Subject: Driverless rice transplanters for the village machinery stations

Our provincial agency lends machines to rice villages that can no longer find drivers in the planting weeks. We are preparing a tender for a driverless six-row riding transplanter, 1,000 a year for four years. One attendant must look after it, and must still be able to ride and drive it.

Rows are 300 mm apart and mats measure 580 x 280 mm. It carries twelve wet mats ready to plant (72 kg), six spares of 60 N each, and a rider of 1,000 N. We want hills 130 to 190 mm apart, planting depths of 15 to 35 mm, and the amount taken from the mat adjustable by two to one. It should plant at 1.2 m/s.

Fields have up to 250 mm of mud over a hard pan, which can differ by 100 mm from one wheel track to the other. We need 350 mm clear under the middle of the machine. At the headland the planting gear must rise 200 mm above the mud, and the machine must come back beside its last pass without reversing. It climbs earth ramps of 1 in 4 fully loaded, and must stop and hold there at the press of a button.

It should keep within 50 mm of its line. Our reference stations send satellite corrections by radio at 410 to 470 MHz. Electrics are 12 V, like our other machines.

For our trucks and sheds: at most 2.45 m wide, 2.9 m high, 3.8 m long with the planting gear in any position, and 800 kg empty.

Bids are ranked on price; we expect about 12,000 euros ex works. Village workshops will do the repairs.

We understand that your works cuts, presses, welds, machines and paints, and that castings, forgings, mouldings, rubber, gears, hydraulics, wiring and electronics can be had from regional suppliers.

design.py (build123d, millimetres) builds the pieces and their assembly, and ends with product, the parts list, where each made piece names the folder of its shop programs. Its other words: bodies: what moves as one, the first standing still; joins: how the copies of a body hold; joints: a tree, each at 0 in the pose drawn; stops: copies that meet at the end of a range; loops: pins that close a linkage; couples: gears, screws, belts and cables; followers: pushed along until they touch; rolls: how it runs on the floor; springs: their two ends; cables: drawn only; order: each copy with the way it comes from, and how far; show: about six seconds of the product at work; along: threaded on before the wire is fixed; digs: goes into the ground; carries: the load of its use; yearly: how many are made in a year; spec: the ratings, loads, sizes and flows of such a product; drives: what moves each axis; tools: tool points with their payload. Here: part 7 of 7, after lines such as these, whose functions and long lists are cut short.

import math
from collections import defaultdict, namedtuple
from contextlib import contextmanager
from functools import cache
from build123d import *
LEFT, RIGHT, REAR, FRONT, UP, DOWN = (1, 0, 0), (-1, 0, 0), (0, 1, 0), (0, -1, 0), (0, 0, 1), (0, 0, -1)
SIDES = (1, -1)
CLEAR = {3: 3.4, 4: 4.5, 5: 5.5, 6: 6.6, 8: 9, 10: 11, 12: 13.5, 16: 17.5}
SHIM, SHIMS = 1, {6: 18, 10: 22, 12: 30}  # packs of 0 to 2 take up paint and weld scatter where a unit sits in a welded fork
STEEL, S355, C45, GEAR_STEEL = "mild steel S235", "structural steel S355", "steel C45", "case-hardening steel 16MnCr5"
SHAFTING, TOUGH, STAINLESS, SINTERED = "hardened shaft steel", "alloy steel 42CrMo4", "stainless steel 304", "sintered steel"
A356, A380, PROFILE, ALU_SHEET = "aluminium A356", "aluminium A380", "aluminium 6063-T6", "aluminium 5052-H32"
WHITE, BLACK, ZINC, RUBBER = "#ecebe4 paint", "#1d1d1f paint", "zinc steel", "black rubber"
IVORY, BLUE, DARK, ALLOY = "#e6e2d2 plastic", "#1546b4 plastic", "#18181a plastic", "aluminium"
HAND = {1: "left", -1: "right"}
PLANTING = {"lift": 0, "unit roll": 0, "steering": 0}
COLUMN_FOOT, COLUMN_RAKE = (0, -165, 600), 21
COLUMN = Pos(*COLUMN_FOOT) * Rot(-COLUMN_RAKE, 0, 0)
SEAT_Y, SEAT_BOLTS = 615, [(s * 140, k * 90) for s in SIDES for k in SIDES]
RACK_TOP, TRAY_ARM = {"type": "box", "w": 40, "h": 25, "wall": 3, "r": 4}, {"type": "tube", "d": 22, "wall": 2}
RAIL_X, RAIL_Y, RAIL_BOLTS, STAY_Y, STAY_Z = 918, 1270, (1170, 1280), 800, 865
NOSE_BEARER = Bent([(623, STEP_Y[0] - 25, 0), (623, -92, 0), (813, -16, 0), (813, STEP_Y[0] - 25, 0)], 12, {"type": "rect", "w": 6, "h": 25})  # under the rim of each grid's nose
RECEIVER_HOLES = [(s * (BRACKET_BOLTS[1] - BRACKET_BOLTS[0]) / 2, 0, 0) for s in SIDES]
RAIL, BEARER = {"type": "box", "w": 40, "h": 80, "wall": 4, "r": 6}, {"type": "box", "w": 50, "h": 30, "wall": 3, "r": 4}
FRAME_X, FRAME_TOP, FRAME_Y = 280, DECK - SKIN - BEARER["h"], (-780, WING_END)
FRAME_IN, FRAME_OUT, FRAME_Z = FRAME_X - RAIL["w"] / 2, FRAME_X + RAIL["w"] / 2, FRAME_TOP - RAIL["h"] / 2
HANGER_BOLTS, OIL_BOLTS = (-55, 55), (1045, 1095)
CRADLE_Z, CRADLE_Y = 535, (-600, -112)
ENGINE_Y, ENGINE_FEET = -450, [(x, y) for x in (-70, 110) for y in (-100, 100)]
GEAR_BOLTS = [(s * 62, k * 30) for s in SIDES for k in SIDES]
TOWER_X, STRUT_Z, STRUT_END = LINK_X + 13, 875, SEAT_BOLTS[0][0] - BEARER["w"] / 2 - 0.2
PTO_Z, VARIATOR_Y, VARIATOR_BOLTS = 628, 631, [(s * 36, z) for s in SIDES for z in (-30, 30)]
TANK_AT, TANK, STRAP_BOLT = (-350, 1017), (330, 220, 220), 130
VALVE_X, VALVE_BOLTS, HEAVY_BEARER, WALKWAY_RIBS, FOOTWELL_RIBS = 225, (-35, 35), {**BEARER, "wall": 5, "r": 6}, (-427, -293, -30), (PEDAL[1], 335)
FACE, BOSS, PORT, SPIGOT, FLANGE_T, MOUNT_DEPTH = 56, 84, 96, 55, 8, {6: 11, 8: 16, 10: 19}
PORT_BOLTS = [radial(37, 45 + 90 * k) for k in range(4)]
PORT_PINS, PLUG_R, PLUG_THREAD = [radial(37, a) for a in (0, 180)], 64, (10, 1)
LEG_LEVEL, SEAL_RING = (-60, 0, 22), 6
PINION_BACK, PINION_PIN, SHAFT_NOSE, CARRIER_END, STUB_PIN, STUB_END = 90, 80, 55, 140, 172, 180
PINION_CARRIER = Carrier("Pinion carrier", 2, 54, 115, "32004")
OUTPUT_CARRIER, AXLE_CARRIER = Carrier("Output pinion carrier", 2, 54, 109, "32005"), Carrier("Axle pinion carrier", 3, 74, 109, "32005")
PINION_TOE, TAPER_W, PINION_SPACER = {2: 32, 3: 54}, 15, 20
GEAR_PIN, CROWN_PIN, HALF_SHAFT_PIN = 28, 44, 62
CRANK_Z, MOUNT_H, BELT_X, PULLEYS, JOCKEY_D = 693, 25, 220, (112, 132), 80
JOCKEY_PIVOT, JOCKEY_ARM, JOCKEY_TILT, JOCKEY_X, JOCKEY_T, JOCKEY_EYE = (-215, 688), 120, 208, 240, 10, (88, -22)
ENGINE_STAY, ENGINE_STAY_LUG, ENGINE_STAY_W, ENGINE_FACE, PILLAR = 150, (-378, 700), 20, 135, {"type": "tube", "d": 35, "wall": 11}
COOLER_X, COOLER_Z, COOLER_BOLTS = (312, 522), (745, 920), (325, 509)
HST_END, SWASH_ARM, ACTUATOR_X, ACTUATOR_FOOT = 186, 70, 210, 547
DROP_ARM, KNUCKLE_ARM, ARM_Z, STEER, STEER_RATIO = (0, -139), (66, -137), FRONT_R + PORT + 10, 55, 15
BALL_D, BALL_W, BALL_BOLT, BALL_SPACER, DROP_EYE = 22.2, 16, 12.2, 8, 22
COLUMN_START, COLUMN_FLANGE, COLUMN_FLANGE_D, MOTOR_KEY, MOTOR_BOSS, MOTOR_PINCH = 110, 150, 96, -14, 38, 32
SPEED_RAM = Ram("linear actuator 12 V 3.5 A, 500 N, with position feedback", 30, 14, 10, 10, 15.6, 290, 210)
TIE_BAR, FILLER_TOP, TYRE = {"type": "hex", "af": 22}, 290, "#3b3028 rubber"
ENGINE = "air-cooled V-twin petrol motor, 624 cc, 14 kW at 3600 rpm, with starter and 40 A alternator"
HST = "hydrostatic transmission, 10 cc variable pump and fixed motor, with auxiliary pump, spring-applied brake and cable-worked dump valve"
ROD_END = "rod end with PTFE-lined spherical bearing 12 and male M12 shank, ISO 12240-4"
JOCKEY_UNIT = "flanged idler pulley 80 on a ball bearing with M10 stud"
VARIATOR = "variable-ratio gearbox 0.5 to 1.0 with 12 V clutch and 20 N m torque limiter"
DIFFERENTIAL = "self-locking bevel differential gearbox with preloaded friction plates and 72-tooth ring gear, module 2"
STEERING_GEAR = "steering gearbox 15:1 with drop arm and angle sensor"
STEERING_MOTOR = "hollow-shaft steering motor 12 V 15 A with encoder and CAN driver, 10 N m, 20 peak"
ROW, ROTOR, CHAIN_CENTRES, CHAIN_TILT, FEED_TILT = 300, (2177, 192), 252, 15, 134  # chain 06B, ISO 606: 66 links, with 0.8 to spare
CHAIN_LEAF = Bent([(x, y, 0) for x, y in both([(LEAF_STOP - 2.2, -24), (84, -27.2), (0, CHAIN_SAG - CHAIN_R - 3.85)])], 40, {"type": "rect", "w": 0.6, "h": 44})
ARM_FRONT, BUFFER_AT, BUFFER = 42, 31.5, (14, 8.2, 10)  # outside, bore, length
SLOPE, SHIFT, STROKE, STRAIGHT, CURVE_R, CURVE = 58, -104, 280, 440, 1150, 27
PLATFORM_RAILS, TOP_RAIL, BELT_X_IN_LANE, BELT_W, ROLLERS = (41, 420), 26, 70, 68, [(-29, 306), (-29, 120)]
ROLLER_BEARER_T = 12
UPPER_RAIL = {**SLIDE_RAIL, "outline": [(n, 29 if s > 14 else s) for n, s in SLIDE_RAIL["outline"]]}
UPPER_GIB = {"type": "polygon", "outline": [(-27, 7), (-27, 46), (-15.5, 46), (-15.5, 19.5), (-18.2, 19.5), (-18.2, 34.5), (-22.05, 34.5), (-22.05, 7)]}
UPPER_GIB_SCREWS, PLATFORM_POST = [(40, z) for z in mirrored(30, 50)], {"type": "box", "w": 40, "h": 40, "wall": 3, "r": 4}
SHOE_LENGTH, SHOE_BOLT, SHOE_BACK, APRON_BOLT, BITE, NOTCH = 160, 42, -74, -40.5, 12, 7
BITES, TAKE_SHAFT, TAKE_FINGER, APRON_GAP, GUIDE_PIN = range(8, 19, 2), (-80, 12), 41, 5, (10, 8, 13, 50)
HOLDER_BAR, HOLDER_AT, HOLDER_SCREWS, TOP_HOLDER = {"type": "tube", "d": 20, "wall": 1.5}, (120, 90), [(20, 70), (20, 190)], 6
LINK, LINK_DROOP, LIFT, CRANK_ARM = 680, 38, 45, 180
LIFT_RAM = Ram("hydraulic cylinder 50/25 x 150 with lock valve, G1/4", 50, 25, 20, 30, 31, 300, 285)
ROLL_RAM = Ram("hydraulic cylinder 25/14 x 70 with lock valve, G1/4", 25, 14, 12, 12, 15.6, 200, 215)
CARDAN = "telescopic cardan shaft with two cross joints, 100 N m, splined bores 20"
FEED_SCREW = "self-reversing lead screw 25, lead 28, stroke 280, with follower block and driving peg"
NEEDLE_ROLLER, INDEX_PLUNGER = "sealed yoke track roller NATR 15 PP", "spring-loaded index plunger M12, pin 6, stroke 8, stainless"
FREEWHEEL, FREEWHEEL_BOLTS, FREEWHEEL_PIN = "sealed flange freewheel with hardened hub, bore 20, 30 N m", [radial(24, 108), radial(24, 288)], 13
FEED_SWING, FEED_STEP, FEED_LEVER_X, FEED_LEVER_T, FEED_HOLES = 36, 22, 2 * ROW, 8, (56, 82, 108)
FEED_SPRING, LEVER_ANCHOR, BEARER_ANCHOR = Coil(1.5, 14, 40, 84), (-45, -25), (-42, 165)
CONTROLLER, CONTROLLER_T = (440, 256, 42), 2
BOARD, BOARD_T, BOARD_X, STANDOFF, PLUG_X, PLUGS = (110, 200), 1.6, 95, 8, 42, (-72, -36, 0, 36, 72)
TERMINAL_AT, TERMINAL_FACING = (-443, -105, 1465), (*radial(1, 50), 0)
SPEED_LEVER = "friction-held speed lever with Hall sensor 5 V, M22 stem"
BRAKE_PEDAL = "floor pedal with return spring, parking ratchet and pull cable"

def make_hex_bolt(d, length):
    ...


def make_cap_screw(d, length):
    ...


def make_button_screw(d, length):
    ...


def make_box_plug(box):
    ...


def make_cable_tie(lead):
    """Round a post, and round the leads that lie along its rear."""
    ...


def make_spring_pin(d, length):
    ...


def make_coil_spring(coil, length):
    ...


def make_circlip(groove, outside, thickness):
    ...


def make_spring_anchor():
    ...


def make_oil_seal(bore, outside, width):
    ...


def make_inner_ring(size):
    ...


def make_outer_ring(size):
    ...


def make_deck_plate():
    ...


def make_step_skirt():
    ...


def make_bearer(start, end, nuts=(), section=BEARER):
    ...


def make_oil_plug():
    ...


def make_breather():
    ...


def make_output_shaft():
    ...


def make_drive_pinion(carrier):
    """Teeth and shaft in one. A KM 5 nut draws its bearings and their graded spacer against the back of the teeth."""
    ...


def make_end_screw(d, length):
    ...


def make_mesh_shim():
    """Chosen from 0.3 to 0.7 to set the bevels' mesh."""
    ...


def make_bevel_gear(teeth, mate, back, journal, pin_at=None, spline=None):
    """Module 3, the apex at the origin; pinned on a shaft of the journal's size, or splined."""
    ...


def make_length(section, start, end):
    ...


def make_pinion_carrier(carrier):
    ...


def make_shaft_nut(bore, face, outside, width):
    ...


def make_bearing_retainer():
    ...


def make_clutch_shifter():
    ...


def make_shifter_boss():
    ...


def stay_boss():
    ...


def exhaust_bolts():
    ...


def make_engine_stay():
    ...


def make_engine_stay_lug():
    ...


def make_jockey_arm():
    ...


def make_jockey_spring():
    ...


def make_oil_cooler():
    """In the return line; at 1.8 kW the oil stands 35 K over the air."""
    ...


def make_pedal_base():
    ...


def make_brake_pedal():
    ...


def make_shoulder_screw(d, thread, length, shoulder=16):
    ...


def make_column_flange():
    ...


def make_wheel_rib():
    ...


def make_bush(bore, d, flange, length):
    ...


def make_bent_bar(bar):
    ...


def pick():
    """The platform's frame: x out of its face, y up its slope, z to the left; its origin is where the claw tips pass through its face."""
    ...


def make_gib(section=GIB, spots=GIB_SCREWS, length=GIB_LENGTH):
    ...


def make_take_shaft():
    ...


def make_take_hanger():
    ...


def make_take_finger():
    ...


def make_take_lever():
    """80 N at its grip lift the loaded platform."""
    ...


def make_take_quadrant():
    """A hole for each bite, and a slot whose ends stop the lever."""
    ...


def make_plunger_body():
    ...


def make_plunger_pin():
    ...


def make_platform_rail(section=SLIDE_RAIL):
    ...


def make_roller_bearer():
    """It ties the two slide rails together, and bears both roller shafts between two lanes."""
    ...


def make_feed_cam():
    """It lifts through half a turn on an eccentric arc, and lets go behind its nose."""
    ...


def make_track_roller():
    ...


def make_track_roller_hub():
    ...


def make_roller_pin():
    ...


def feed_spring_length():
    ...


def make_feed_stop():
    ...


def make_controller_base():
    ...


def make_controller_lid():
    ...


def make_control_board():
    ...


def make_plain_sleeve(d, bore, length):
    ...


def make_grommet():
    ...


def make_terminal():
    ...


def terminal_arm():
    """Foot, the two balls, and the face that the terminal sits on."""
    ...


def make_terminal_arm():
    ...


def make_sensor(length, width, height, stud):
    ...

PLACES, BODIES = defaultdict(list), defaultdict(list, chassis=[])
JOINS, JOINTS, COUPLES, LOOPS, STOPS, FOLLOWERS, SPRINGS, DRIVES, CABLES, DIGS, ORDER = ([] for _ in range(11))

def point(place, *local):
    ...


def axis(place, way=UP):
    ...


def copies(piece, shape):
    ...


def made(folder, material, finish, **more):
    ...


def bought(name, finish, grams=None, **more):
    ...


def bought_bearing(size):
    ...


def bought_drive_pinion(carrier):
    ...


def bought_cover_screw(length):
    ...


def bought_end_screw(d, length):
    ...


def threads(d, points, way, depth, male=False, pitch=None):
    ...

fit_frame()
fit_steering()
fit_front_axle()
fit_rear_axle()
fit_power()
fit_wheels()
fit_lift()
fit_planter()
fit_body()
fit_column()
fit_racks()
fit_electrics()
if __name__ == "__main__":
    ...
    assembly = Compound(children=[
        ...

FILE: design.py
        *copies("Controller base", make_controller_base()),  # Controller base
        *copies("Standoff", make_plain_sleeve(4.2, 3, STANDOFF)),  # Standoff
        *copies("Grommet", make_grommet()),  # Grommet
        *copies("Control board", make_control_board()),  # Control board
        *copies("Button screw M3x6", make_button_screw(3, 6)),  # Button screw M3x6
        *copies("Lid spacer", make_plain_sleeve(12, 6.4, CONTROLLER[2] - 2 * CONTROLLER_T)),  # Lid spacer
        *copies("Controller lid", make_controller_lid()),  # Controller lid
        *copies("Hex bolt M6x90", make_hex_bolt(6, 90)),  # Hex bolt M6x90
        *copies("Terminal arm", make_terminal_arm()),  # Terminal arm
        *copies("Terminal", make_terminal()),  # Terminal
        *copies("Rear camera", make_sensor(56, 44, 42, 42)),  # Rear camera
        *copies("Shim pack 6", make_plain_sleeve(SHIMS[6], CLEAR[6], SHIM)),  # Shim pack 6
        *copies("Shim pack 10", make_plain_sleeve(SHIMS[10], CLEAR[10], SHIM)),  # Shim pack 10
        *copies("Shim pack 12", make_plain_sleeve(SHIMS[12], CLEAR[12], SHIM)),  # Shim pack 12
        *copies("Oil seal 25x32x5", make_oil_seal(25, 32, 5)),  # Oil seal 25x32x5
        *copies("Spring pin 4x24", make_spring_pin(4, 24)),  # Spring pin 4x24
        *copies("Spring pin 10x30", make_spring_pin(10, 30)),  # Spring pin 10x30
        *copies("Hex bolt M8x30", make_hex_bolt(8, 30)),  # Hex bolt M8x30
        *copies("Hex bolt M6x16", make_hex_bolt(6, 16)),  # Hex bolt M6x16
        *copies("Cap screw M6x40", make_cap_screw(6, 40)),  # Cap screw M6x40
        *copies("Bearer bush", make_bush(20, 24, 2, ROLLER_BEARER_T + 2)),  # Bearer bush
        *copies("Rotor sensor", make_sensor(30, 30, 17, 16)),  # Rotor sensor
        *copies("Gib", make_gib()),  # Gib
        *copies("Roller bearer", make_roller_bearer()),  # Roller bearer
        *copies("Output shaft", make_output_shaft()),  # Output shaft
        *copies("Shifter boss", make_shifter_boss()),  # Shifter boss
        *copies("Mesh shim", make_mesh_shim()),  # Mesh shim
        *copies("Bearing retainer", make_bearing_retainer()),  # Bearing retainer
        *copies("Wheel rib", make_wheel_rib()),  # Wheel rib
        *copies("Kingpin pinion", make_bevel_gear(15, 45, PINION_BACK, 20, PINION_PIN)),  # Kingpin pinion
        *copies("Feed crown wheel", make_bevel_gear(45, 15, FACE, 30, CROWN_PIN)),  # Feed crown wheel
        *copies("Output crown wheel", make_bevel_gear(30, 15, FACE, 20, spline=26)),  # Output crown wheel
        *copies("Clutch shifter", make_clutch_shifter()),  # Clutch shifter
        *copies("End screw M8x20", make_end_screw(8, 20)),  # End screw M8x20
        *copies("End screw M12x25", make_end_screw(12, 25)),  # End screw M12x25
        *copies("Oil plug", make_oil_plug()),  # Oil plug
        *copies("Breather", make_breather()),  # Breather
        *copies("Spindle nut", make_shaft_nut(40, 50, 58, 9)),  # Spindle nut
        *copies("Button screw M6x12", make_button_screw(6, 12)),  # Button screw M6x12
        *copies("Deck plate", make_deck_plate()),  # Deck plate
        *copies("Pedal base", make_pedal_base()),  # Pedal base
        *copies("Brake pedal", make_brake_pedal()),  # Brake pedal
        *copies("Oil cooler", make_oil_cooler()),  # Oil cooler
        *copies("Strut bearer", make_bearer(-STRUT_END, STRUT_END, (), HEAVY_BEARER)),  # Strut bearer
        *copies("Inner ring 6304", make_inner_ring("6304")),  # Inner ring 6304
        *copies("Outer ring 6304", make_outer_ring("6304")),  # Outer ring 6304
        *copies("Step skirt", make_step_skirt()),  # Step skirt
        *copies("Box plug 40x25", make_box_plug(RACK_TOP)),  # Box plug 40x25
        *copies("Cable tie", make_cable_tie(6)),  # Cable tie
        *copies("Top holder bar", make_length(HOLDER_BAR, -3 * ROW - 23, 3 * ROW + 23)),  # Top holder bar
        *copies("Chain leaf spring", make_bent_bar(CHAIN_LEAF)),  # Chain leaf spring
        *copies("Spring pin 4x20", make_spring_pin(4, 20)),  # Spring pin 4x20
        *copies("Push rod buffer", make_plain_sleeve(*BUFFER)),  # Push rod buffer
        *copies("Hex bolt M6x55", make_hex_bolt(6, 55)),  # Hex bolt M6x55
        *copies("Feed cam", make_feed_cam()),  # Feed cam
        *copies("Feed lever spring", make_coil_spring(FEED_SPRING, feed_spring_length())),  # Feed lever spring
        *copies("Upper rail", make_platform_rail(UPPER_RAIL)),  # Upper rail
        *copies("Upper gib", make_gib(UPPER_GIB, UPPER_GIB_SCREWS, SHOE_LENGTH)),  # Upper gib
        *copies("Take hanger", make_take_hanger()),  # Take hanger
        *copies("Take finger", make_take_finger()),  # Take finger
        *copies("Take lever", make_take_lever()),  # Take lever
        *copies("Take quadrant", make_take_quadrant()),  # Take quadrant
        *copies("Take shaft", make_take_shaft()),  # Take shaft
        *copies("Apron guide pin", make_shoulder_screw(*GUIDE_PIN)),  # Apron guide pin
        *copies("Plunger body", make_plunger_body()),  # Plunger body
        *copies("Plunger pin", make_plunger_pin()),  # Plunger pin
        *copies("Box plug 40x40", make_box_plug(PLATFORM_POST)),  # Box plug 40x40
        *copies("Track roller", make_track_roller()),  # Track roller
        *copies("Track roller hub", make_track_roller_hub()),  # Track roller hub
        *copies("Roller pin", make_roller_pin()),  # Roller pin
        *copies("Circlip 15", make_circlip(14.3, 18.5, 1)),  # Circlip 15
        *copies("Feed stop", make_feed_stop()),  # Feed stop
        *copies("Spring anchor", make_spring_anchor()),  # Spring anchor
        *copies("Oil seal 50x62x5", make_oil_seal(50, 62, 5)),  # Oil seal 50x62x5
        *copies("Seal ring", make_plain_sleeve(50, 40, SEAL_RING)),  # Seal ring
        *copies("Output pinion carrier", make_pinion_carrier(OUTPUT_CARRIER)),  # Output pinion carrier
        *copies("Axle pinion carrier", make_pinion_carrier(AXLE_CARRIER)),  # Axle pinion carrier
        *copies("Output pinion", make_drive_pinion(OUTPUT_CARRIER)),  # Output pinion
        *copies("Axle pinion", make_drive_pinion(AXLE_CARRIER)),  # Axle pinion
        *copies("Inner ring 32005", make_inner_ring("32005")),  # Inner ring 32005
        *copies("Outer ring 32005", make_outer_ring("32005")),  # Outer ring 32005
        *copies("Oil seal 22x47x7", make_oil_seal(22, 47, 7)),  # Oil seal 22x47x7
        *copies("Pinion nut", make_shaft_nut(25, 32, 38, 7)),  # Pinion nut
        *copies("Rod end spacer", make_plain_sleeve(28, BALL_BOLT, BALL_SPACER)),  # Rod end spacer
        *copies("Column flange", make_column_flange()),  # Column flange
        *copies("Jockey arm", make_jockey_arm()),  # Jockey arm
        *copies("Jockey spring", make_jockey_spring()),  # Jockey spring
        *copies("Jockey bush", make_bush(12, 16, 1.9, 15.8)),  # Jockey bush
        *copies("Engine stay", make_engine_stay()),  # Engine stay
        *copies("Engine stay lug", make_engine_stay_lug()),  # Engine stay lug
        *copies("Stay pillar", make_length(PILLAR, 0, FRAME_IN - ENGINE_STAY_W - ENGINE_FACE)),  # Stay pillar
        *copies("Hex bolt M12x150", make_hex_bolt(12, 150)),  # Hex bolt M12x150
        *copies("Nose bearer", make_bent_bar(NOSE_BEARER)),  # Nose bearer
        *copies("Bearing spacer", make_plain_sleeve(26, 20.2, PINION_CARRIER.far - PINION_CARRIER.back - TAPER_W)),  # Bearing spacer
        *copies("Pinion spacer", make_plain_sleeve(31, 25.2, PINION_SPACER)),  # Pinion spacer
    ])

product = {
    "name": "Driverless six-row riding rice transplanter",
    "yearly": 1000,
    "pieces": {
        "Front cross member": made("front_cross_member", S355, BLACK),
        "Frame rail": made("frame_rail", S355, BLACK),
        "Pointer lug": made("pointer_lug", STEEL, BLACK),
        "Engine cradle": made("engine_cradle", STEEL, BLACK),
        "Bumper bearer": made("bumper_bearer", STEEL, BLACK),
        "Floor rib": made("floor_rib", STEEL, BLACK),
        "Floor bearer": made("floor_bearer", S355, BLACK),
        "Cylinder bearer": made("cylinder_bearer", S355, BLACK),
        "Variator plate": made("variator_plate", STEEL, BLACK),
        "Actuator lug": made("actuator_lug", STEEL, BLACK),
        "Jockey lug": made("jockey_lug", S355, BLACK),
        "Tank tray": made("tank_tray", STEEL, BLACK),
        "Cylinder lug": made("cylinder_lug", S355, BLACK),
        "Tie-down loop": made("tie_down_loop", STEEL, BLACK),
        "Rack outrigger": made("rack_outrigger", S355, BLACK),
        "Stay cap": made("stay_cap", STEEL, BLACK),
        "Walkway rib": made("walkway_rib", STEEL, BLACK),
        "Footwell rib": made("footwell_rib", STEEL, BLACK),
        "Step outrigger": made("step_outrigger", S355, WHITE),
        "Step frame": made("step_frame", STEEL, WHITE),
        "Boarding step": made("boarding_step", S355, WHITE),
        "Tower stub": made("tower_stub", S355, BLACK),
        "Tower plate": made("tower_plate", S355, BLACK),
        "Upright": made("upright", STEEL, BLACK),
        "Rail stay": made("rail_stay", STEEL, BLACK),
        "Seat post": made("seat_post", STEEL, BLACK),
        "Row guide arm": made("row_guide_arm", STEEL, BLACK),
        "Row guide": bought("rubber hose 7 x 13, 380 long", "#d9a514 plastic", material="rubber EPDM"),
        "Deck bearer": made("deck_bearer", STEEL, BLACK),
        "Rear bearer": made("rear_bearer", STEEL, WHITE),
        "Seat bearer": made("seat_bearer", STEEL, BLACK),
        "Rail sleeve": made("rail_sleeve", S355, BLACK),
        "Bearer sleeve": made("bearer_sleeve", STEEL, BLACK),
        "Muffler sleeve": made("muffler_sleeve", STEEL, BLACK),
        "Rivet nut": bought("closed-end knurled rivet nut M6, thin head, 9 x 21", ZINC, material=STEEL, threads=threads(6, [(0, 0, -7)], DOWN, 13)),
        "Steering gear": bought(STEERING_GEAR, "#3a3c3f paint", 5200, threads=threads(10, [(*c, CRADLE_Z - COLUMN_FOOT[2]) for c in GEAR_BOLTS], UP, 16) + threads(8, [point(Rot(-COLUMN_RAKE, 0, 0), *c, COLUMN_FLANGE) for c in PORT_BOLTS], axis(COLUMN, DOWN), 12)),
        "Steering input": bought(STEERING_GEAR, "steel", 400),
        "Drop arm": bought(STEERING_GEAR, "blackened steel", 1900),
        "Gearbox case": made("gearbox_case", A356, ALLOY),
        "Inner ring 6008": bought_bearing("6008"),
        "Outer ring 6008": bought_bearing("6008"),
        "Inner ring 6004": bought_bearing("6004"),
        "Outer ring 6004": bought_bearing("6004"),
        "Differential": bought(DIFFERENTIAL, "steel", material=GEAR_STEEL),
        "Side gear": bought(DIFFERENTIAL, "steel", material=GEAR_STEEL),

        "Gearbox shaft": made("gearbox_shaft", TOUGH, "steel"),
        "Gear 72": made("gear_72", GEAR_STEEL, "steel"),
        "Spring pin 8x30": bought("spring pin ISO 8752 8x30", "blackened steel", material="spring steel"),
        "Crown wheel 30": bought("straight bevel gear, module 3, 30 teeth, hardened", "steel", material=GEAR_STEEL),
        "Gear 36": made("gear_36", GEAR_STEEL, "steel"),
        "Pinion 18": made("pinion_18", GEAR_STEEL, "steel"),
        "Gear 54": made("gear_54", GEAR_STEEL, "steel"),
        "Dowel 8x16": {"bought": "ISO2338 8x16"},
        "Gearbox cover": made("gearbox_cover", A356, ALLOY),
        "Cap screw M8x30": {"bought": "ISO4762 M8x30"},
        "Oil seal 40x58x7": bought("double-lip shaft seal 40x58x7 NBR", RUBBER, material="rubber NBR"),
        "Pinion carrier": made("pinion_carrier", C45, BLACK),
        "Inner ring 32004": bought_bearing("32004"),
        "Outer ring 32004": bought_bearing("32004"),
        "Oil seal 25x42x7": bought("double-lip shaft seal 25x42x7 NBR", RUBBER, material="rubber NBR"),
        "Bevel pinion 2 to 1": bought("straight bevel gear, module 3, 15 teeth, ratio 2, hardened, splined bore", "steel", material=GEAR_STEEL),
        "Spring pin 6x30": bought("spring pin ISO 8752 6x30", "blackened steel", material="spring steel"),
        "Cap screw M8x25": {"bought": "ISO4762 M8x25"},
        "Hydrostatic unit": bought(HST, ALLOY, 9000),
        "Motor shaft": bought(HST, "steel", material=C45),
        "Pump shaft": bought(HST, "steel", material=C45),
        "Swash lever": bought(HST, ZINC, 400, threads=threads(8, [(0, -SWASH_ARM, ACTUATOR_X - 8)], DOWN, 10)),
        "Front axle tube": made("front_axle_tube", S355, BLACK),
        "Front axle flange": made("front_axle_flange", S355, BLACK),
        "Front hanger": made("front_hanger", S355, BLACK),
        "Hex bolt M10x25": {"bought": "ISO4017 M10x25"},
        "Half shaft": made("half_shaft", TOUGH, "steel"),
        "Bevel case": made("bevel_case", A356, ALLOY),
        "Inner ring 6206": bought_bearing("6206"),
        "Outer ring 6206": bought_bearing("6206"),
        "Front hub shaft": made("front_hub_shaft", TOUGH, "steel"),
        "Crown spacer": made("crown_spacer", STEEL, "steel"),
        "Crown wheel 45": bought("straight bevel gear, module 3, 45 teeth, hardened, splined bore", "steel", material=GEAR_STEEL),
        "Spring pin 10x45": bought("spring pin ISO 8752 10x45", "blackened steel", material="spring steel"),
        "Bevel cover": made("bevel_cover", A356, ALLOY),
        "Oil seal 30x52x7": bought("double-lip shaft seal 30x52x7 NBR", RUBBER, material="rubber NBR"),
        "Sealing cap": bought("end cover 52 x 7, NBR", RUBBER, material="rubber NBR"),
        "Swivel spindle": made("swivel_spindle", TOUGH, BLACK),
        "Inner ring NJ1004": bought_bearing("NJ1004"),
        "Outer ring NJ1004": bought_bearing("NJ1004"),
        "Kingpin shaft": made("kingpin_shaft", SHAFTING, "steel"),
        "Steering arm": made("steering_arm", S355, BLACK),
        "Kingpin case": made("kingpin_case", A356, ALLOY),
        "Inner ring DAC4074": bought_bearing("DAC4074"),
        "Outer ring DAC4074": bought_bearing("DAC4074"),
        "Kingpin cover": made("kingpin_cover", A356, ALLOY),
        "Pump pulley": bought("V-belt pulley SPB 132, bore 20", "blackened steel", material="cast iron"),
        "Spring pin 8x45": bought("spring pin ISO 8752 8x45", "blackened steel", material="spring steel"),
        "Propeller shaft": bought("telescopic cardan shaft with two booted cross joints, 300 N m, splined and cross-drilled at both ends", BLACK, material=C45),
        "Planting shaft": bought("telescopic cardan shaft with two booted cross joints, 100 N m, splined and cross-drilled at both ends", BLACK, material=C45),
        "Lock nut M12": {"bought": "ISO7040 M12"},
        "Hex bolt M12x70": {"bought": "ISO4017 M12x70"},
        "Variator": bought(VARIATOR, ALLOY, 3400, threads=threads(8, [(*c, 0) for c in VARIATOR_BOLTS], UP, 16)),
        "Variator input": bought(VARIATOR, "steel", 900),
        "Variator output": bought(VARIATOR, "steel", 900),
        "Hex bolt M8x20": {"bought": "ISO4017 M8x20"},
        "Rear cross shaft": made("rear_cross_shaft", TOUGH, "steel"),
        "Rear axle tube": made("rear_axle_tube", S355, BLACK),
        "Rear hanger": made("rear_hanger", S355, BLACK),
        "Rear axle flange": made("rear_axle_flange", S355, BLACK),
        "Final drive case": made("final_drive_case", A356, ALLOY),
        "Final pinion": made("final_pinion", GEAR_STEEL, "steel"),
        "Rear hub shaft": made("rear_hub_shaft", TOUGH, "steel"),
        "Final gear": made("final_gear", GEAR_STEEL, "steel"),
        "Final drive cover": made("final_drive_cover", A356, ALLOY),
        "Side clutch": bought("spring-engaged dog clutch 64 x 78 with shift groove, 600 N m both ways, splined bores", "steel", material=GEAR_STEEL),
        "Engine": bought(ENGINE, "#55585c paint", 42000, threads=threads(10, [(*c, CRADLE_Z + MOUNT_H - CRANK_Z) for c in ENGINE_FEET], UP, 20) + threads(8, exhaust_bolts(), RIGHT, 16) + threads(12, [stay_boss()], RIGHT, 27)),
        "Crankshaft": bought(ENGINE, "steel", material=C45),
        "Engine pulley": bought("V-belt pulley SPB 112, bore 25", "blackened steel", material="cast iron"),
        "Engine mount": bought("rubber bobbin mount 45 x 25, M10 studs", RUBBER, 90, threads=threads(10, [(0, 0, 0), (0, 0, MOUNT_H + 18)], DOWN, 18, True)),
        "Lock nut M10": {"bought": "ISO7040 M10"},
        "Jockey stud": bought(JOCKEY_UNIT, ZINC, 160, threads=threads(10, [(0, 0, JOCKEY_X - BELT_X)], UP, JOCKEY_T + 1, True)),
        "Jockey wheel": bought(JOCKEY_UNIT, ZINC, 300),
        "Oil tank": bought("finned aluminium oil tank 6 l with strainer, sight glass and breather cap", ALLOY, 3200, threads=threads(12, [(FRAME_OUT, y, FRAME_Z) for y in OIL_BOLTS], LEFT, 22)),
        "Hex bolt M12x60": {"bought": "ISO4017 M12x60"},
        "V-belt": bought("cogged V-belt XPB 1360", RUBBER, material="rubber"),
        "Muffler": bought("silencer 110 x 300 with heat guard and flexible header pipe, lagged with 8 mm of ceramic fibre in a stainless jacket, for the engine", "#4a4240 paint", 4200, material=STEEL),
        "Hex bolt M8x70": {"bought": "ISO4017 M8x70"},
        "Lock nut M8": {"bought": "ISO7040 M8"},
        "Speed actuator": bought(SPEED_RAM.name, ALLOY, 1100),
        "Speed actuator rod": bought(SPEED_RAM.name, "chrome", 250),
        "Shoulder screw 10": bought("shoulder screw ISO 7379 10 x 16, M8", "blackened steel", material=TOUGH, threads=threads(8, [(0, 0, 0)], DOWN, 13, True)),
        "Battery": bought("sealed lead battery 12 V 30 Ah", DARK, 8800),
        "Battery strap": made("battery_strap", STEEL, ZINC),
        "Hex bolt M6x20": {"bought": "ISO4017 M6x20"},
        "Lock nut M6": {"bought": "ISO7040 M6"},
        "Fuse box": bought("sealed fuse and relay box 12 V, 60 A main fuse, 70 A main relay, 10 fuses, five 40 A relays, keyed sockets", DARK, 650),
        "Valve block": bought("hydraulic block with relief valve, flow divider and two 4/3 solenoid valves 12 V 1.5 A", ALLOY, 2600),
        "Fuel tank": made("fuel_tank", "HDPE", "#d9d6c8 plastic"),
        "Fuel cap": bought("vented push-in fuel cap 36, NBR", RUBBER, material="rubber NBR"),
        "Fuel pick-up": bought("push-in fuel pick-up 14 with strainer and elbow, NBR", RUBBER, material="rubber NBR"),
        "Tank strap": made("tank_strap", STEEL, ZINC),
        "Column tube": made("column_tube", STEEL, BLACK),
        "Tie rod": made("tie_rod", C45, ZINC),
        "Rod end": bought(ROD_END, ZINC, 70, material=C45, threads=threads(12, [(0, 0, 22)], UP, 32, True)),
        "Rod end ball": bought(ROD_END, "steel", material="bearing steel 100Cr6"),
        "Thin nut M12": {"bought": "ISO4035 M12"},
        "Shoulder screw 12": bought("shoulder screw ISO 7379 12 x 16, M10", "blackened steel", material=TOUGH, threads=threads(10, [(0, 0, 0)], DOWN, 16, True)),
        "Front hub": made("front_hub", S355, BLACK),
        "Wheel disc": made("wheel_disc", STEEL, BLACK),
        "Front rim": made("front_rim", STEEL, BLACK),
        "Front tyre": made("front_tyre", "rubber NR", TYRE),
        "Rear hub": made("rear_hub", S355, BLACK),
        "Spoke plate": made("spoke_plate", S355, BLACK),
        "Spoke": made("spoke", S355, BLACK),
        "Rear rim": made("rear_rim", S355, BLACK),
        "Rear tyre": made("rear_tyre", "rubber NR", TYRE),
        "Cardan yoke": bought(CARDAN, "blackened steel", material=C45),
        "Cardan cross": bought(CARDAN, "steel", material=GEAR_STEEL),
        "Cardan tube": bought(CARDAN, "#d9a514 paint", material=C45),
        "Cardan slider": bought(CARDAN, "steel", material=C45),
        "Lift cylinder": bought(LIFT_RAM.name, BLACK, material=S355),
        "Lift rod": bought(LIFT_RAM.name, "chrome", material=C45),
        "Cylinder pin": made("cylinder_pin", SHAFTING, ZINC),
        "Hitch plate": made("hitch_plate", S355, BLACK),
        "Hitch cheek": made("hitch_cheek", S355, BLACK),
        "Roll sleeve": made("roll_sleeve", S355, BLACK),
        "Roll bush": bought("flanged bronze bush 40 x 46 x 25", "brass", material="sintered bronze"),
        "Lower link": made("lower_link", S355, BLACK),
        "Link bush": bought("flanged bronze bush 20 x 24 x 16", "brass", material="sintered bronze"),
        "Shoulder screw 20": bought("shoulder screw 20 x 16, M16", ZINC, material=TOUGH, threads=threads(16, [(0, 0, 0)], DOWN, 32, True)),
        "Lock nut M16": {"bought": "ISO7040 M16"},
        "Crank spacer": made("crank_spacer", STEEL, ZINC),
        "Crank pin": made("crank_pin", TOUGH, ZINC),
        "Spring pin 6x36": bought("spring pin ISO 8752 6x36", "blackened steel", material="spring steel"),
        "Top link": made("top_link", S355, BLACK),
        "Link sleeve": made("link_sleeve", S355, BLACK),
        "Link pin": made("link_pin", SHAFTING, ZINC),
        "Beam": made("beam", S355, BLACK),
        "Carrier plate": made("carrier_plate", STEEL, BLACK),
        "Head cheek": made("head_cheek", S355, BLACK),
        "Head plate": made("head_plate", S355, BLACK),
        "Roll pin": made("roll_pin", S355, BLACK),
        "Roll pad": made("roll_pad", S355, BLACK),
        "Feed case bracket": made("feed_case_bracket", STEEL, BLACK),
        "End plate": made("end_plate", STEEL, BLACK),
        "Apron guard": made("apron_guard", STEEL, "#9a9690 paint"),
        "Platform post": made("platform_post", STEEL, BLACK),
        "Apron arm": made("apron_arm", S355, BLACK),
        "Tube plug 20": bought("ribbed plug for tube 20 x 1.5", RUBBER, material="rubber EPDM"),
        "Float sensor": bought("ultrasonic distance sensor 30 to 300 mm, 5 V, 0.5 to 4.5 V out, IP67, stud M8", DARK, 40, threads=threads(8, [(0, 0, 0)], DOWN, 16, True)),
        "Tilt sensor": bought("inclination sensor 5 V, 0.5 to 4.5 V out, IP67, stud M8", DARK, 70, threads=threads(8, [(0, 0, 0)], DOWN, 22, True)),
        "Feed crown shaft": made("feed_crown_shaft", SHAFTING, "steel"),
        "Chain case half": made("chain_case_half", A380, ALLOY),
        "Inner ring 6805": bought_bearing("6805"),
        "Outer ring 6805": bought_bearing("6805"),
        "Bearing sleeve": made("bearing_sleeve", SINTERED, "steel"),
        "Sprocket": made("sprocket", SINTERED, "steel"),
        "Chain": bought("roller chain 06B-1, 66 links", "blackened steel", 290, material=C45),
        "Cap screw M5x16": {"bought": "ISO4762 M5x16"},
        "Hex bolt M6x14": {"bought": "ISO4017 M6x14"},
        "Feed shaft": made("feed_shaft", TOUGH, ZINC),
        "Feed screw": bought(FEED_SCREW, "steel", material=C45),
        "Follower block": bought(FEED_SCREW, "brass", material="phosphor bronze"),
        "Striker shaft": made("striker_shaft", SHAFTING, ZINC),
        "Flange bearing": bought("two-bolt plain flange bearing, bore 20", DARK, material="acetal (POM)"),
        "Spring pin 5x24": bought("spring pin ISO 8752 5x24", "blackened steel", material="spring steel"),
        "Rotor shaft": made("rotor_shaft", C45, ZINC),
        "Sun plate": made("sun_plate", S355, ZINC),
        "Rotary case": made("rotary_case", A380, ALLOY),
        "Gear sleeve": made("gear_sleeve", C45, "steel"),
        "Sun and planet gear": made("sun_and_planet_gear", SINTERED, "steel"),
        "Dowel 12x40": {"bought": "ISO2338 12x40"},
        "Idler gear": made("idler_gear", SINTERED, "steel"),
        "Cam shaft": made("cam_shaft", GEAR_STEEL, "steel"),
        "Rotary cover": made("rotary_cover", A380, ALLOY),
        "Left planting arm": made("left_planting_arm", A380, ALLOY),
        "Cap screw M5x8": {"bought": "ISO4762 M5x8"},
        "Cam": made("cam", SINTERED, "steel"),
        "Rocker": made("rocker", SINTERED, "steel"),
        "Rocker pin": bought("grooved pin with round head 5 x 16, ISO 8746", "steel", material=C45),
        "Push spring": made("push_spring", "spring steel", "steel"),
        "Rod seal": bought("lip sealing ring G 8 x 12 x 3, NBR", RUBBER, material="rubber NBR"),
        "Push rod": made("push_rod", STAINLESS, "steel"),
        "Arm cover": made("arm_cover", "steel DC01", ZINC),
        "Cap screw M4x8": {"bought": "ISO4762 M4x8"},
        "Claw": made("claw", "stainless steel 420", "steel"),
        "Right planting arm": made("right_planting_arm", A380, ALLOY),
        "Float": made("float", "HDPE", "#b9b4ab plastic"),
        "Float pivot bracket": made("float_pivot_bracket", STEEL, ZINC),
        "Float guide bracket": made("float_guide_bracket", STEEL, ZINC),
        "Hex bolt M8x110": {"bought": "ISO4017 M8x110"},
        "Spring pin 8x100": bought("spring pin ISO 8752 8x100", "blackened steel", material="spring steel"),
        "Cross shaft": made("cross_shaft", C45, ZINC),
        "Apron": made("apron", PROFILE, ALLOY),
        "Slide shoe": made("slide_shoe", PROFILE, ALLOY),
        "Platform rail": made("platform_rail", PROFILE, ALLOY),
        "Lane": made("lane", "PP", "#a98c6c plastic"),
        "Lane extension": made("lane_extension", "PP", BLUE),
        "Cover screw M6x20": bought_cover_screw(20),
        "Roller shaft": made("roller_shaft", STAINLESS, "steel"),
        "Feed roller": made("feed_roller", PROFILE, ALLOY),
        "Spring pin 6x45": bought("spring pin ISO 8752 6x45", "blackened steel", material="spring steel"),
        "Feed lever": made("feed_lever", STEEL, ZINC),
        "Freewheel": bought(FREEWHEEL, "steel", material="bearing steel 100Cr6", threads=threads(5, [(*c, -4) for c in FREEWHEEL_BOLTS], DOWN, 8)),
        "Freewheel hub": bought(FREEWHEEL, "steel", material="bearing steel 100Cr6"),
        "Feed belt": bought("studded rubber feed belt 68 x 513", RUBBER, 230, material="rubber"),
        "Roller cheek": made("roller_cheek", STEEL, ZINC),
        "Roller bush": bought("flanged plain bearing 20 x 24 x 5", DARK, material="acetal (POM)"),
        "Side member": made("side_member", PROFILE, "#1f55b0 paint"),
        "Cap screw M5x35": {"bought": "ISO4762 M5x35"},
        "Holder bar": made("holder_bar", STEEL, WHITE),
        "Holder post": made("holder_post", STEEL, WHITE),
        "Holder rod": made("holder_rod", STEEL, WHITE),
        "Tapping screw 4.8x13": {"bought": "TAPPING 4.8x13"},
        "Follower bracket": made("follower_bracket", STEEL, ZINC),
        "Spring pin 8x60": bought("spring pin ISO 8752 8x60", "blackened steel", material="spring steel"),
        "Roll cylinder": bought(ROLL_RAM.name, BLACK, material=S355),
        "Roll rod": bought(ROLL_RAM.name, "chrome", material=C45),
        "Bumper deck": made("bumper_deck", "PP", IVORY),
        "Floor": made("floor", "PP", IVORY),
        "Floor mat": made("floor_mat", "rubber EPDM", "#3a78c8 plastic"),
        "Cover screw M6x25": bought_cover_screw(25),
        "Seat box": made("seat_box", "PP", IVORY),
        "Seat": bought("vinyl pan seat on slide rails", "#2c2d30 plastic", 7500, threads=threads(8, [(*c, 0) for c in SEAT_BOLTS], UP, 20)),
        "Hex bolt M8x50": {"bought": "ISO4017 M8x50"},
        "Left step grid": made("left_step_grid", "PP-GF30", BLUE),
        "Left wing": made("left_wing", "PP", IVORY),
        "Side rail": made("side_rail", STEEL, WHITE),
        "Right step grid": made("right_step_grid", "PP-GF30", BLUE),
        "Right wing": made("right_wing", "PP", IVORY),
        "Rear rail": made("rear_rail", STEEL, WHITE),
        "Tube plug 25": bought("ribbed plug for tube 25 x 2", RUBBER, material="rubber EPDM"),
        "Tube plug 28": bought("ribbed plug for tube 28 x 2", RUBBER, material="rubber EPDM"),
        "Dash": made("dash", "ASA", "#3d4042 plastic"),
        "Stop button": bought("emergency stop switch 22 mm, 2 NC, 12 V 10 A", "#c0281e plastic", 70, threads=threads(22, [(0, 0, 0)], DOWN, 14, True)),
        "Panel nut": bought("panel nut M22 x 1.5", DARK, material="PA6", threads=threads(22, [(0, 0, 0)], UP, 6)),
        "Key switch": bought("key switch 22 mm, off, run and start, 12 V 10 A", DARK, 60, threads=threads(22, [(0, 0, 0)], DOWN, 14, True)),
        "Lever base": bought(SPEED_LEVER, DARK, 120, threads=threads(22, [(0, 0, 0)], DOWN, 14, True)),
        "Speed lever": bought(SPEED_LEVER, BLACK, material=STEEL),
        "Lever knob": bought("push-on rubber knob 36 for rod 10", "#d2463c plastic", material="rubber EPDM"),
        "Bonnet": made("bonnet", "PP", "#f1f0f2 plastic"),
        "Grille": made("grille", "PP", DARK),
        "Headlamp": bought("round LED headlamp 76, 12 V 15 W, with M8 stud", "#d8d8d2 plastic", 220, material="PC", threads=threads(8, [(0, 0, 0)], DOWN, 16, True)),
        "Cowl": made("cowl", "ASA", "#5f6668 plastic"),
        "Centre pointer": made("centre_pointer", STEEL, BLACK),
        "Lock nut M5": {"bought": "ISO7040 M5"},
        "Pointer grip": bought("push-on rubber grip for rod 14, 130 long", "#cdb9b6 plastic", 30, material="rubber EPDM"),
        "Steering shaft": made("steering_shaft", SHAFTING, "steel"),
        "Steering motor": bought(STEERING_MOTOR, DARK, 3600, threads=threads(8, [(MOTOR_BOSS, 0, MOTOR_KEY)], RIGHT, 18) + threads(8, [(-1, MOTOR_PINCH, MOTOR_KEY)], RIGHT, 11)),
        "Steering rotor": bought(STEERING_MOTOR, "steel", 1500),
        "Steering wheel": bought("three-spoke steering wheel 350", DARK, 1300),
        "Rack top": made("rack_top", STEEL, WHITE),
        "Rack post": made("rack_post", STEEL, WHITE),
        "Tray arm": made("tray_arm", STEEL, WHITE),
        "Thin nut M8": {"bought": "ISO4035 M8"},
        "Tray": made("tray", "PP", BLUE),
        "Seedling scoop": made("seedling_scoop", "PP", "#dedad8 plastic"),
        "Work lamp": bought("LED work lamp 110, 12 V 27 W, side stud M8", DARK, 450, threads=threads(8, [(0, 0, -25)], DOWN, 20, True)),
        "Work lamp lens": bought("LED work lamp 110, 12 V 27 W, side stud M8", "#d8d8d2 plastic", 50, material="PC"),
        "Tube plug 22": bought("ribbed plug for tube 22 x 2", RUBBER, material="rubber EPDM"),
        "Gantry bar": made("gantry_bar", STEEL, WHITE),
        "Antenna bracket": made("antenna_bracket", PROFILE, BLACK),
        "Satellite antenna": bought("multi-band GNSS antenna 152, TNC, on a 5/8-11 to M8 adapter", "#e9e9ea plastic", 420, threads=threads(8, [(0, 0, 0)], DOWN, 16, True)),
        "Radio whip": bought("whip antenna 410 to 470 MHz with M8 base", "#39393b plastic", 90, threads=threads(8, [(0, 0, 0)], DOWN, 16, True)),
        "Gantry elbow": made("gantry_elbow", STEEL, BLACK),
        "Gantry leg": made("gantry_leg", STEEL, WHITE),
        "Gantry foot": made("gantry_foot", STEEL, WHITE),
        "Hex bolt M6x60": {"bought": "ISO4017 M6x60"},
        "Receiver": bought("dual-antenna RTK receiver with inertial unit, radio and CAN, 12 V 5 W", DARK, 600, threads=threads(6, RECEIVER_HOLES, UP, 14)),
        "Controller base": made("controller_base", ALU_SHEET, BLACK),
        "Standoff": {"bought": "STANDOFF M3x8"},
        "Grommet": bought("cable grommet 8 x 18", RUBBER, material="rubber EPDM"),
        "Control board": made("control_board", "FR4", "#1c6b35 plastic"),
        "Button screw M3x6": {"bought": "ISO7380 M3x6"},
        "Lid spacer": bought("spacer sleeve 12 x 6.4 x 38", ALLOY, material=PROFILE),
        "Controller lid": made("controller_lid", ALU_SHEET, BLACK),
        "Hex bolt M6x90": {"bought": "ISO4017 M6x90"},
        "Terminal arm": bought("double ball arm 25 with M8 studs", DARK, 420, threads=threads(8, [(-25, 0, 0)], RIGHT, 20, True) + threads(8, terminal_arm()[3:], TERMINAL_FACING, 12, True)),
        "Terminal": bought("10 inch touch terminal 12 V 15 W with CAN, 4G and camera input", DARK, 1500, threads=threads(8, [(0, 0, 0)], UP, 14)),
        "Rear camera": bought("rear-view camera 12 V 2 W, IP67, side stud M8", DARK, 180, threads=threads(8, [(0, 0, -22)], DOWN, 20, True)),
        "Shim pack 6": bought("pack of stainless shim washers for M6, 0.2 each", "steel", material=STAINLESS),
        "Shim pack 10": bought("pack of stainless shim washers for M10, 0.2 each", "steel", material=STAINLESS),
        "Shim pack 12": bought("pack of stainless shim washers for M12, 0.2 each", "steel", material=STAINLESS),
        "Oil seal 25x32x5": bought("double-lip shaft seal 25x32x5 NBR", RUBBER, material="rubber NBR"),
        "Spring pin 4x24": bought("spring pin ISO 8752 4x24", "blackened steel", material="spring steel"),
        "Spring pin 10x30": bought("spring pin ISO 8752 10x30", "blackened steel", material="spring steel"),
        "Hex bolt M8x30": {"bought": "ISO4017 M8x30"},
        "Hex bolt M6x16": {"bought": "ISO4017 M6x16"},
        "Cap screw M6x40": {"bought": "ISO4762 M6x40"},
        "Bearer bush": bought("flanged acetal bush 20 x 24 x 14", DARK, material="acetal (POM)"),
        "Rotor sensor": bought("inductive proximity switch, 10 mm range, 5 V, IP67, stud M8", DARK, 50, threads=threads(8, [(0, 0, 0)], DOWN, 16, True)),
        "Gib": made("gib", "acetal (POM)", DARK),
        "Roller bearer": made("roller_bearer", ALU_SHEET, ALLOY),
        "Output shaft": made("output_shaft", TOUGH, "steel"),
        "Shifter boss": made("shifter_boss", S355, BLACK),
        "Mesh shim": made("mesh_shim", STAINLESS, "steel"),
        "Bearing retainer": made("bearing_retainer", STEEL, ZINC),
        "Wheel rib": made("wheel_rib", STEEL, BLACK),
        "Kingpin pinion": bought("straight bevel gear, module 3, 15 teeth, ratio 3, hardened", "steel", material=GEAR_STEEL),
        "Feed crown wheel": bought("straight bevel gear, module 3, 45 teeth, hardened", "steel", material=GEAR_STEEL),
        "Output crown wheel": bought("straight bevel gear, module 3, 30 teeth, hardened, splined bore", "steel", material=GEAR_STEEL),
        "Clutch shifter": bought("geared shift actuator 12 V 1.5 A with eccentric finger and spring return, M16 stem, IP67", DARK, 450, threads=threads(16, [(0, 0, 0)], DOWN, 13, True)),
        "End screw M8x20": bought_end_screw(8, 20),
        "End screw M12x25": bought_end_screw(12, 25),
        "Oil plug": bought("taper screw plug DIN 906 M10 x 1", ZINC, material=C45, threads=threads(PLUG_THREAD[0], [(0, 0, 1)], DOWN, 7, True, PLUG_THREAD[1])),
        "Breather": bought("gearbox breather with check valve, taper thread M10 x 1", "brass", material="brass C360", threads=threads(PLUG_THREAD[0], [(0, 0, 1)], DOWN, 7, True, PLUG_THREAD[1])),
        "Spindle nut": bought("self-locking shaft nut KM 8, M40 x 1.5", "steel", material=C45, threads=threads(40, [(0, 0, 0)], UP, 9)),
        "Button screw M6x12": {"bought": "ISO7380 M6x12"},
        "Deck plate": made("deck_plate", ALU_SHEET, ALLOY),
        "Pedal base": bought(BRAKE_PEDAL, BLACK, 450),
        "Brake pedal": bought(BRAKE_PEDAL, BLACK, 350),
        "Oil cooler": bought("oil cooler 50 W/K with thermostat and guarded fan 12 V 50 W", DARK, 2900, threads=threads(6, [(x, STAY_Y + BEARER["w"] / 2, STAY_Z) for x in COOLER_BOLTS], REAR, 14)),
        "Strut bearer": made("strut_bearer", S355, BLACK),
        "Inner ring 6304": bought_bearing("6304"),
        "Outer ring 6304": bought_bearing("6304"),
        "Step skirt": made("step_skirt", STEEL, WHITE),
        "Box plug 40x25": bought("ribbed plug for box section 40 x 25 x 3", "#ecebe4 rubber", material="rubber EPDM"),
        "Cable tie": bought("cable tie 7.6 x 200", DARK, material="PA6"),
        "Top holder bar": made("top_holder_bar", STEEL, WHITE),
        "Chain leaf spring": made("chain_leaf_spring", "spring steel", "steel", flexible=True),
        "Spring pin 4x20": bought("spring pin ISO 8752 4x20", "blackened steel", material="spring steel"),
        "Push rod buffer": bought("polyurethane buffer ring 14 x 8.2 x 10, 90 Shore A, with a bonded steel face", "#c8742a rubber", material="TPU"),
        "Hex bolt M6x55": {"bought": "ISO4017 M6x55"},
        "Feed cam": made("feed_cam", C45, ZINC),
        "Feed lever spring": made("feed_lever_spring", STAINLESS, "steel"),
        "Upper rail": made("upper_rail", PROFILE, ALLOY),
        "Upper gib": made("upper_gib", "acetal (POM)", DARK),
        "Take hanger": made("take_hanger", STEEL, BLACK),
        "Take finger": made("take_finger", STEEL, ZINC),
        "Take lever": made("take_lever", STEEL, ZINC),
        "Take quadrant": made("take_quadrant", STEEL, BLACK),
        "Take shaft": made("take_shaft", C45, ZINC),
        "Apron guide pin": bought("stainless shoulder screw ISO 7379 10 x 50, M8", "steel", material=STAINLESS, threads=threads(8, [(0, 0, 0)], DOWN, 13, True)),
        "Plunger body": bought(INDEX_PLUNGER, "steel", 25, threads=threads(12, [(0, 0, 0)], DOWN, 12, True)),
        "Plunger pin": bought(INDEX_PLUNGER, DARK, 20),
        "Box plug 40x40": bought("ribbed plug for box section 40 x 40 x 3", RUBBER, material="rubber EPDM"),
        "Track roller": bought(NEEDLE_ROLLER, "steel", material="bearing steel 100Cr6"),
        "Track roller hub": bought(NEEDLE_ROLLER, "steel", material="bearing steel 100Cr6"),
        "Roller pin": bought("clevis pin 15 x 49 with low head and circlip groove", ZINC, material=C45),
        "Circlip 15": bought("circlip DIN 471 15 x 1", "blackened steel", material="spring steel", flexible=True),
        "Feed stop": bought("steel stop pin 20 x 30 with a polyurethane jacket, stud M8", DARK, 45, threads=threads(8, [(0, 0, 0)], DOWN, 24, True)),
        "Spring anchor": bought("grooved pin with neck DIN 1469 8 x 25", ZINC, material=C45),
        "Oil seal 50x62x5": bought("shaft seal 50x62x5 NBR", RUBBER, material="rubber NBR"),
        "Seal ring": bought("hardened and ground seal running ring 40 x 50 x 6", "steel", material="bearing steel 100Cr6"),
        "Output pinion carrier": made("output_pinion_carrier", C45, BLACK),
        "Axle pinion carrier": made("axle_pinion_carrier", C45, BLACK),
        "Output pinion": bought_drive_pinion(OUTPUT_CARRIER),
        "Axle pinion": bought_drive_pinion(AXLE_CARRIER),
        "Inner ring 32005": bought_bearing("32005"),
        "Outer ring 32005": bought_bearing("32005"),
        "Oil seal 22x47x7": bought("double-lip shaft seal 22x47x7 NBR", RUBBER, material="rubber NBR"),
        "Pinion nut": bought("self-locking shaft nut KM 5, M25 x 1.5", "steel", material=C45, threads=threads(25, [(0, 0, 0)], UP, 7)),
        "Rod end spacer": bought("steel spacer 12 x 28 x 8", ZINC, material=C45),
        "Column flange": made("column_flange", STEEL, BLACK),
        "Jockey arm": made("jockey_arm", S355, BLACK),
        "Jockey spring": made("jockey_spring", "spring steel", "steel"),
        "Jockey bush": bought("flanged bronze bush 12 x 16 x 16", "brass", material="sintered bronze"),
        "Engine stay": bought("torque rod with two rubber bushes, bores 12, centres 150", BLACK, 260),
        "Engine stay lug": made("engine_stay_lug", S355, BLACK),
        "Stay pillar": made("stay_pillar", S355, ZINC),
        "Hex bolt M12x150": {"bought": "ISO4017 M12x150"},
        "Nose bearer": made("nose_bearer", S355, BLACK),
        "Bearing spacer": bought("ground spacer ring 20 x 26 x 46, graded in steps of 0.03", "steel", material=C45),
        "Pinion spacer": bought("ground spacer ring 25 x 31 x 20, graded in steps of 0.03", "steel", material=C45),
    },
    "bodies": dict(BODIES), "joins": JOINS, "joints": JOINTS, "couples": COUPLES, "loops": LOOPS, "stops": STOPS,
    "followers": FOLLOWERS, "springs": SPRINGS, "drives": DRIVES, "order": ORDER, "digs": DIGS,
    # Supply: battery 12 V 30 Ah and alternator 40 A, through the 60 A main fuse and a 70 A main relay. Key switch and stop button
    # carry only relay coils, 0.5 A. Every branch plugs into the fuse box.
    # Rail               Fuse   Feeds                                        Driver or input                     Cable
    # 12 V starter       link   starter, 120 A                               starter relay, from Q7              16 mm2
    # 12 V steering      30 A   steering motor and encoder, 15 A, 28 peak    its own driver, on CAN from J3      2 x 4 mm2 and a pair
    # 12 V outputs       10 A   speed actuator, 2 A                          bridge Q11 to Q14, fused 4 A        J1 1.5 mm2, J2 0.75 mm2
    #                           lift and roll valves, 4 coils of 1.5 A       Q1 to Q4, two at a time, 2 A each   J2, 0.75 mm2
    #                           planting clutch 1.5 A, ignition relay        Q5, Q6, fused 2 A each              J2, 0.75 mm2
    #                           two side clutch shifters of 1.5 A            Q9, Q10, one at a time, 2 A each    J2, 0.75 mm2
    # 12 V guidance      3 A    receiver 5 W, terminal 15 W, camera 2 W      CAN, U3                             J4, J5, 0.5 mm2
    # 12 V lamps         10 A   two headlamps, two work lamps, 7 A           lamp relay, from Q8                 1 mm2
    # 12 V fan           7.5 A  oil cooler, 4 A                              its own thermostat                  1 mm2
    # 5 V sensors        0.1 A  float, tilt, lift, lever, steering, stroke   regulator U1, analogue inputs       J3, 0.35 mm2
    #                           rotor sensor                                 pulse input                         J3, 0.35 mm2
    # The stop button drops the relays of outputs, steering and ignition: the engine stops, the lock valves hold the unit, both side
    # clutches spring shut, and the spring brake of the hydrostatic unit holds all four wheels. The pedal sets that brake without current.
    "cables": CABLES,
    "rolls": {"along": FRONT, "driven_by": "left rear wheel", "wheels": [[f"{HAND[s]} {end} wheel", f"{end.title()} tyre-{k}"] for end in ("front", "rear") for k, s in enumerate(SIDES, 1)]},
    "tools": [{"on": "Lane-4", "at": point(pick(), 20, PLATFORM_RAILS[1], SHIFT), "payload_kg": 72}],  # twelve wet mats
    "carries": [{"on": ["Seat-1"], "newtons": 1000}, {"on": ["Deck plate-1"], "newtons": 1000}, *[{"on": [f"Tray-{k}"], "newtons": 60} for k in range(1, 7)], {"on": [f"Lane-{k}" for k in range(1, 7)], "newtons": 720}],
    "spec": {
        "grams": 700000,
        "volts": 12,
        "flows": [{"of": "petrol", "bar": 0, "bore": 4, "in": (*TANK_AT, FRAME_TOP + 50), "out": point(PLACES["Fuel pick-up"][0], 0, -9, 14)}],
    },
    "show": [
        {"move": {"crankshaft": 720, "speed lever": 16, "speed actuator": 18, **PLANTING}, "seconds": 0.4},
        {"move": {"feed shaft": 900, **PLANTING}, "seconds": 3.5, "steady": True},
        {"move": {"mat feed": -FEED_STEP / 2, **PLANTING}, "seconds": 0.3},
        {"move": {**PLANTING, "lift": LIFT - 5}, "seconds": 1},
        {"move": {"steering": STEER - 3, "unit roll": 5, "lift": LIFT - 5, "brake pedal": 20}, "seconds": 1},
    ],
}
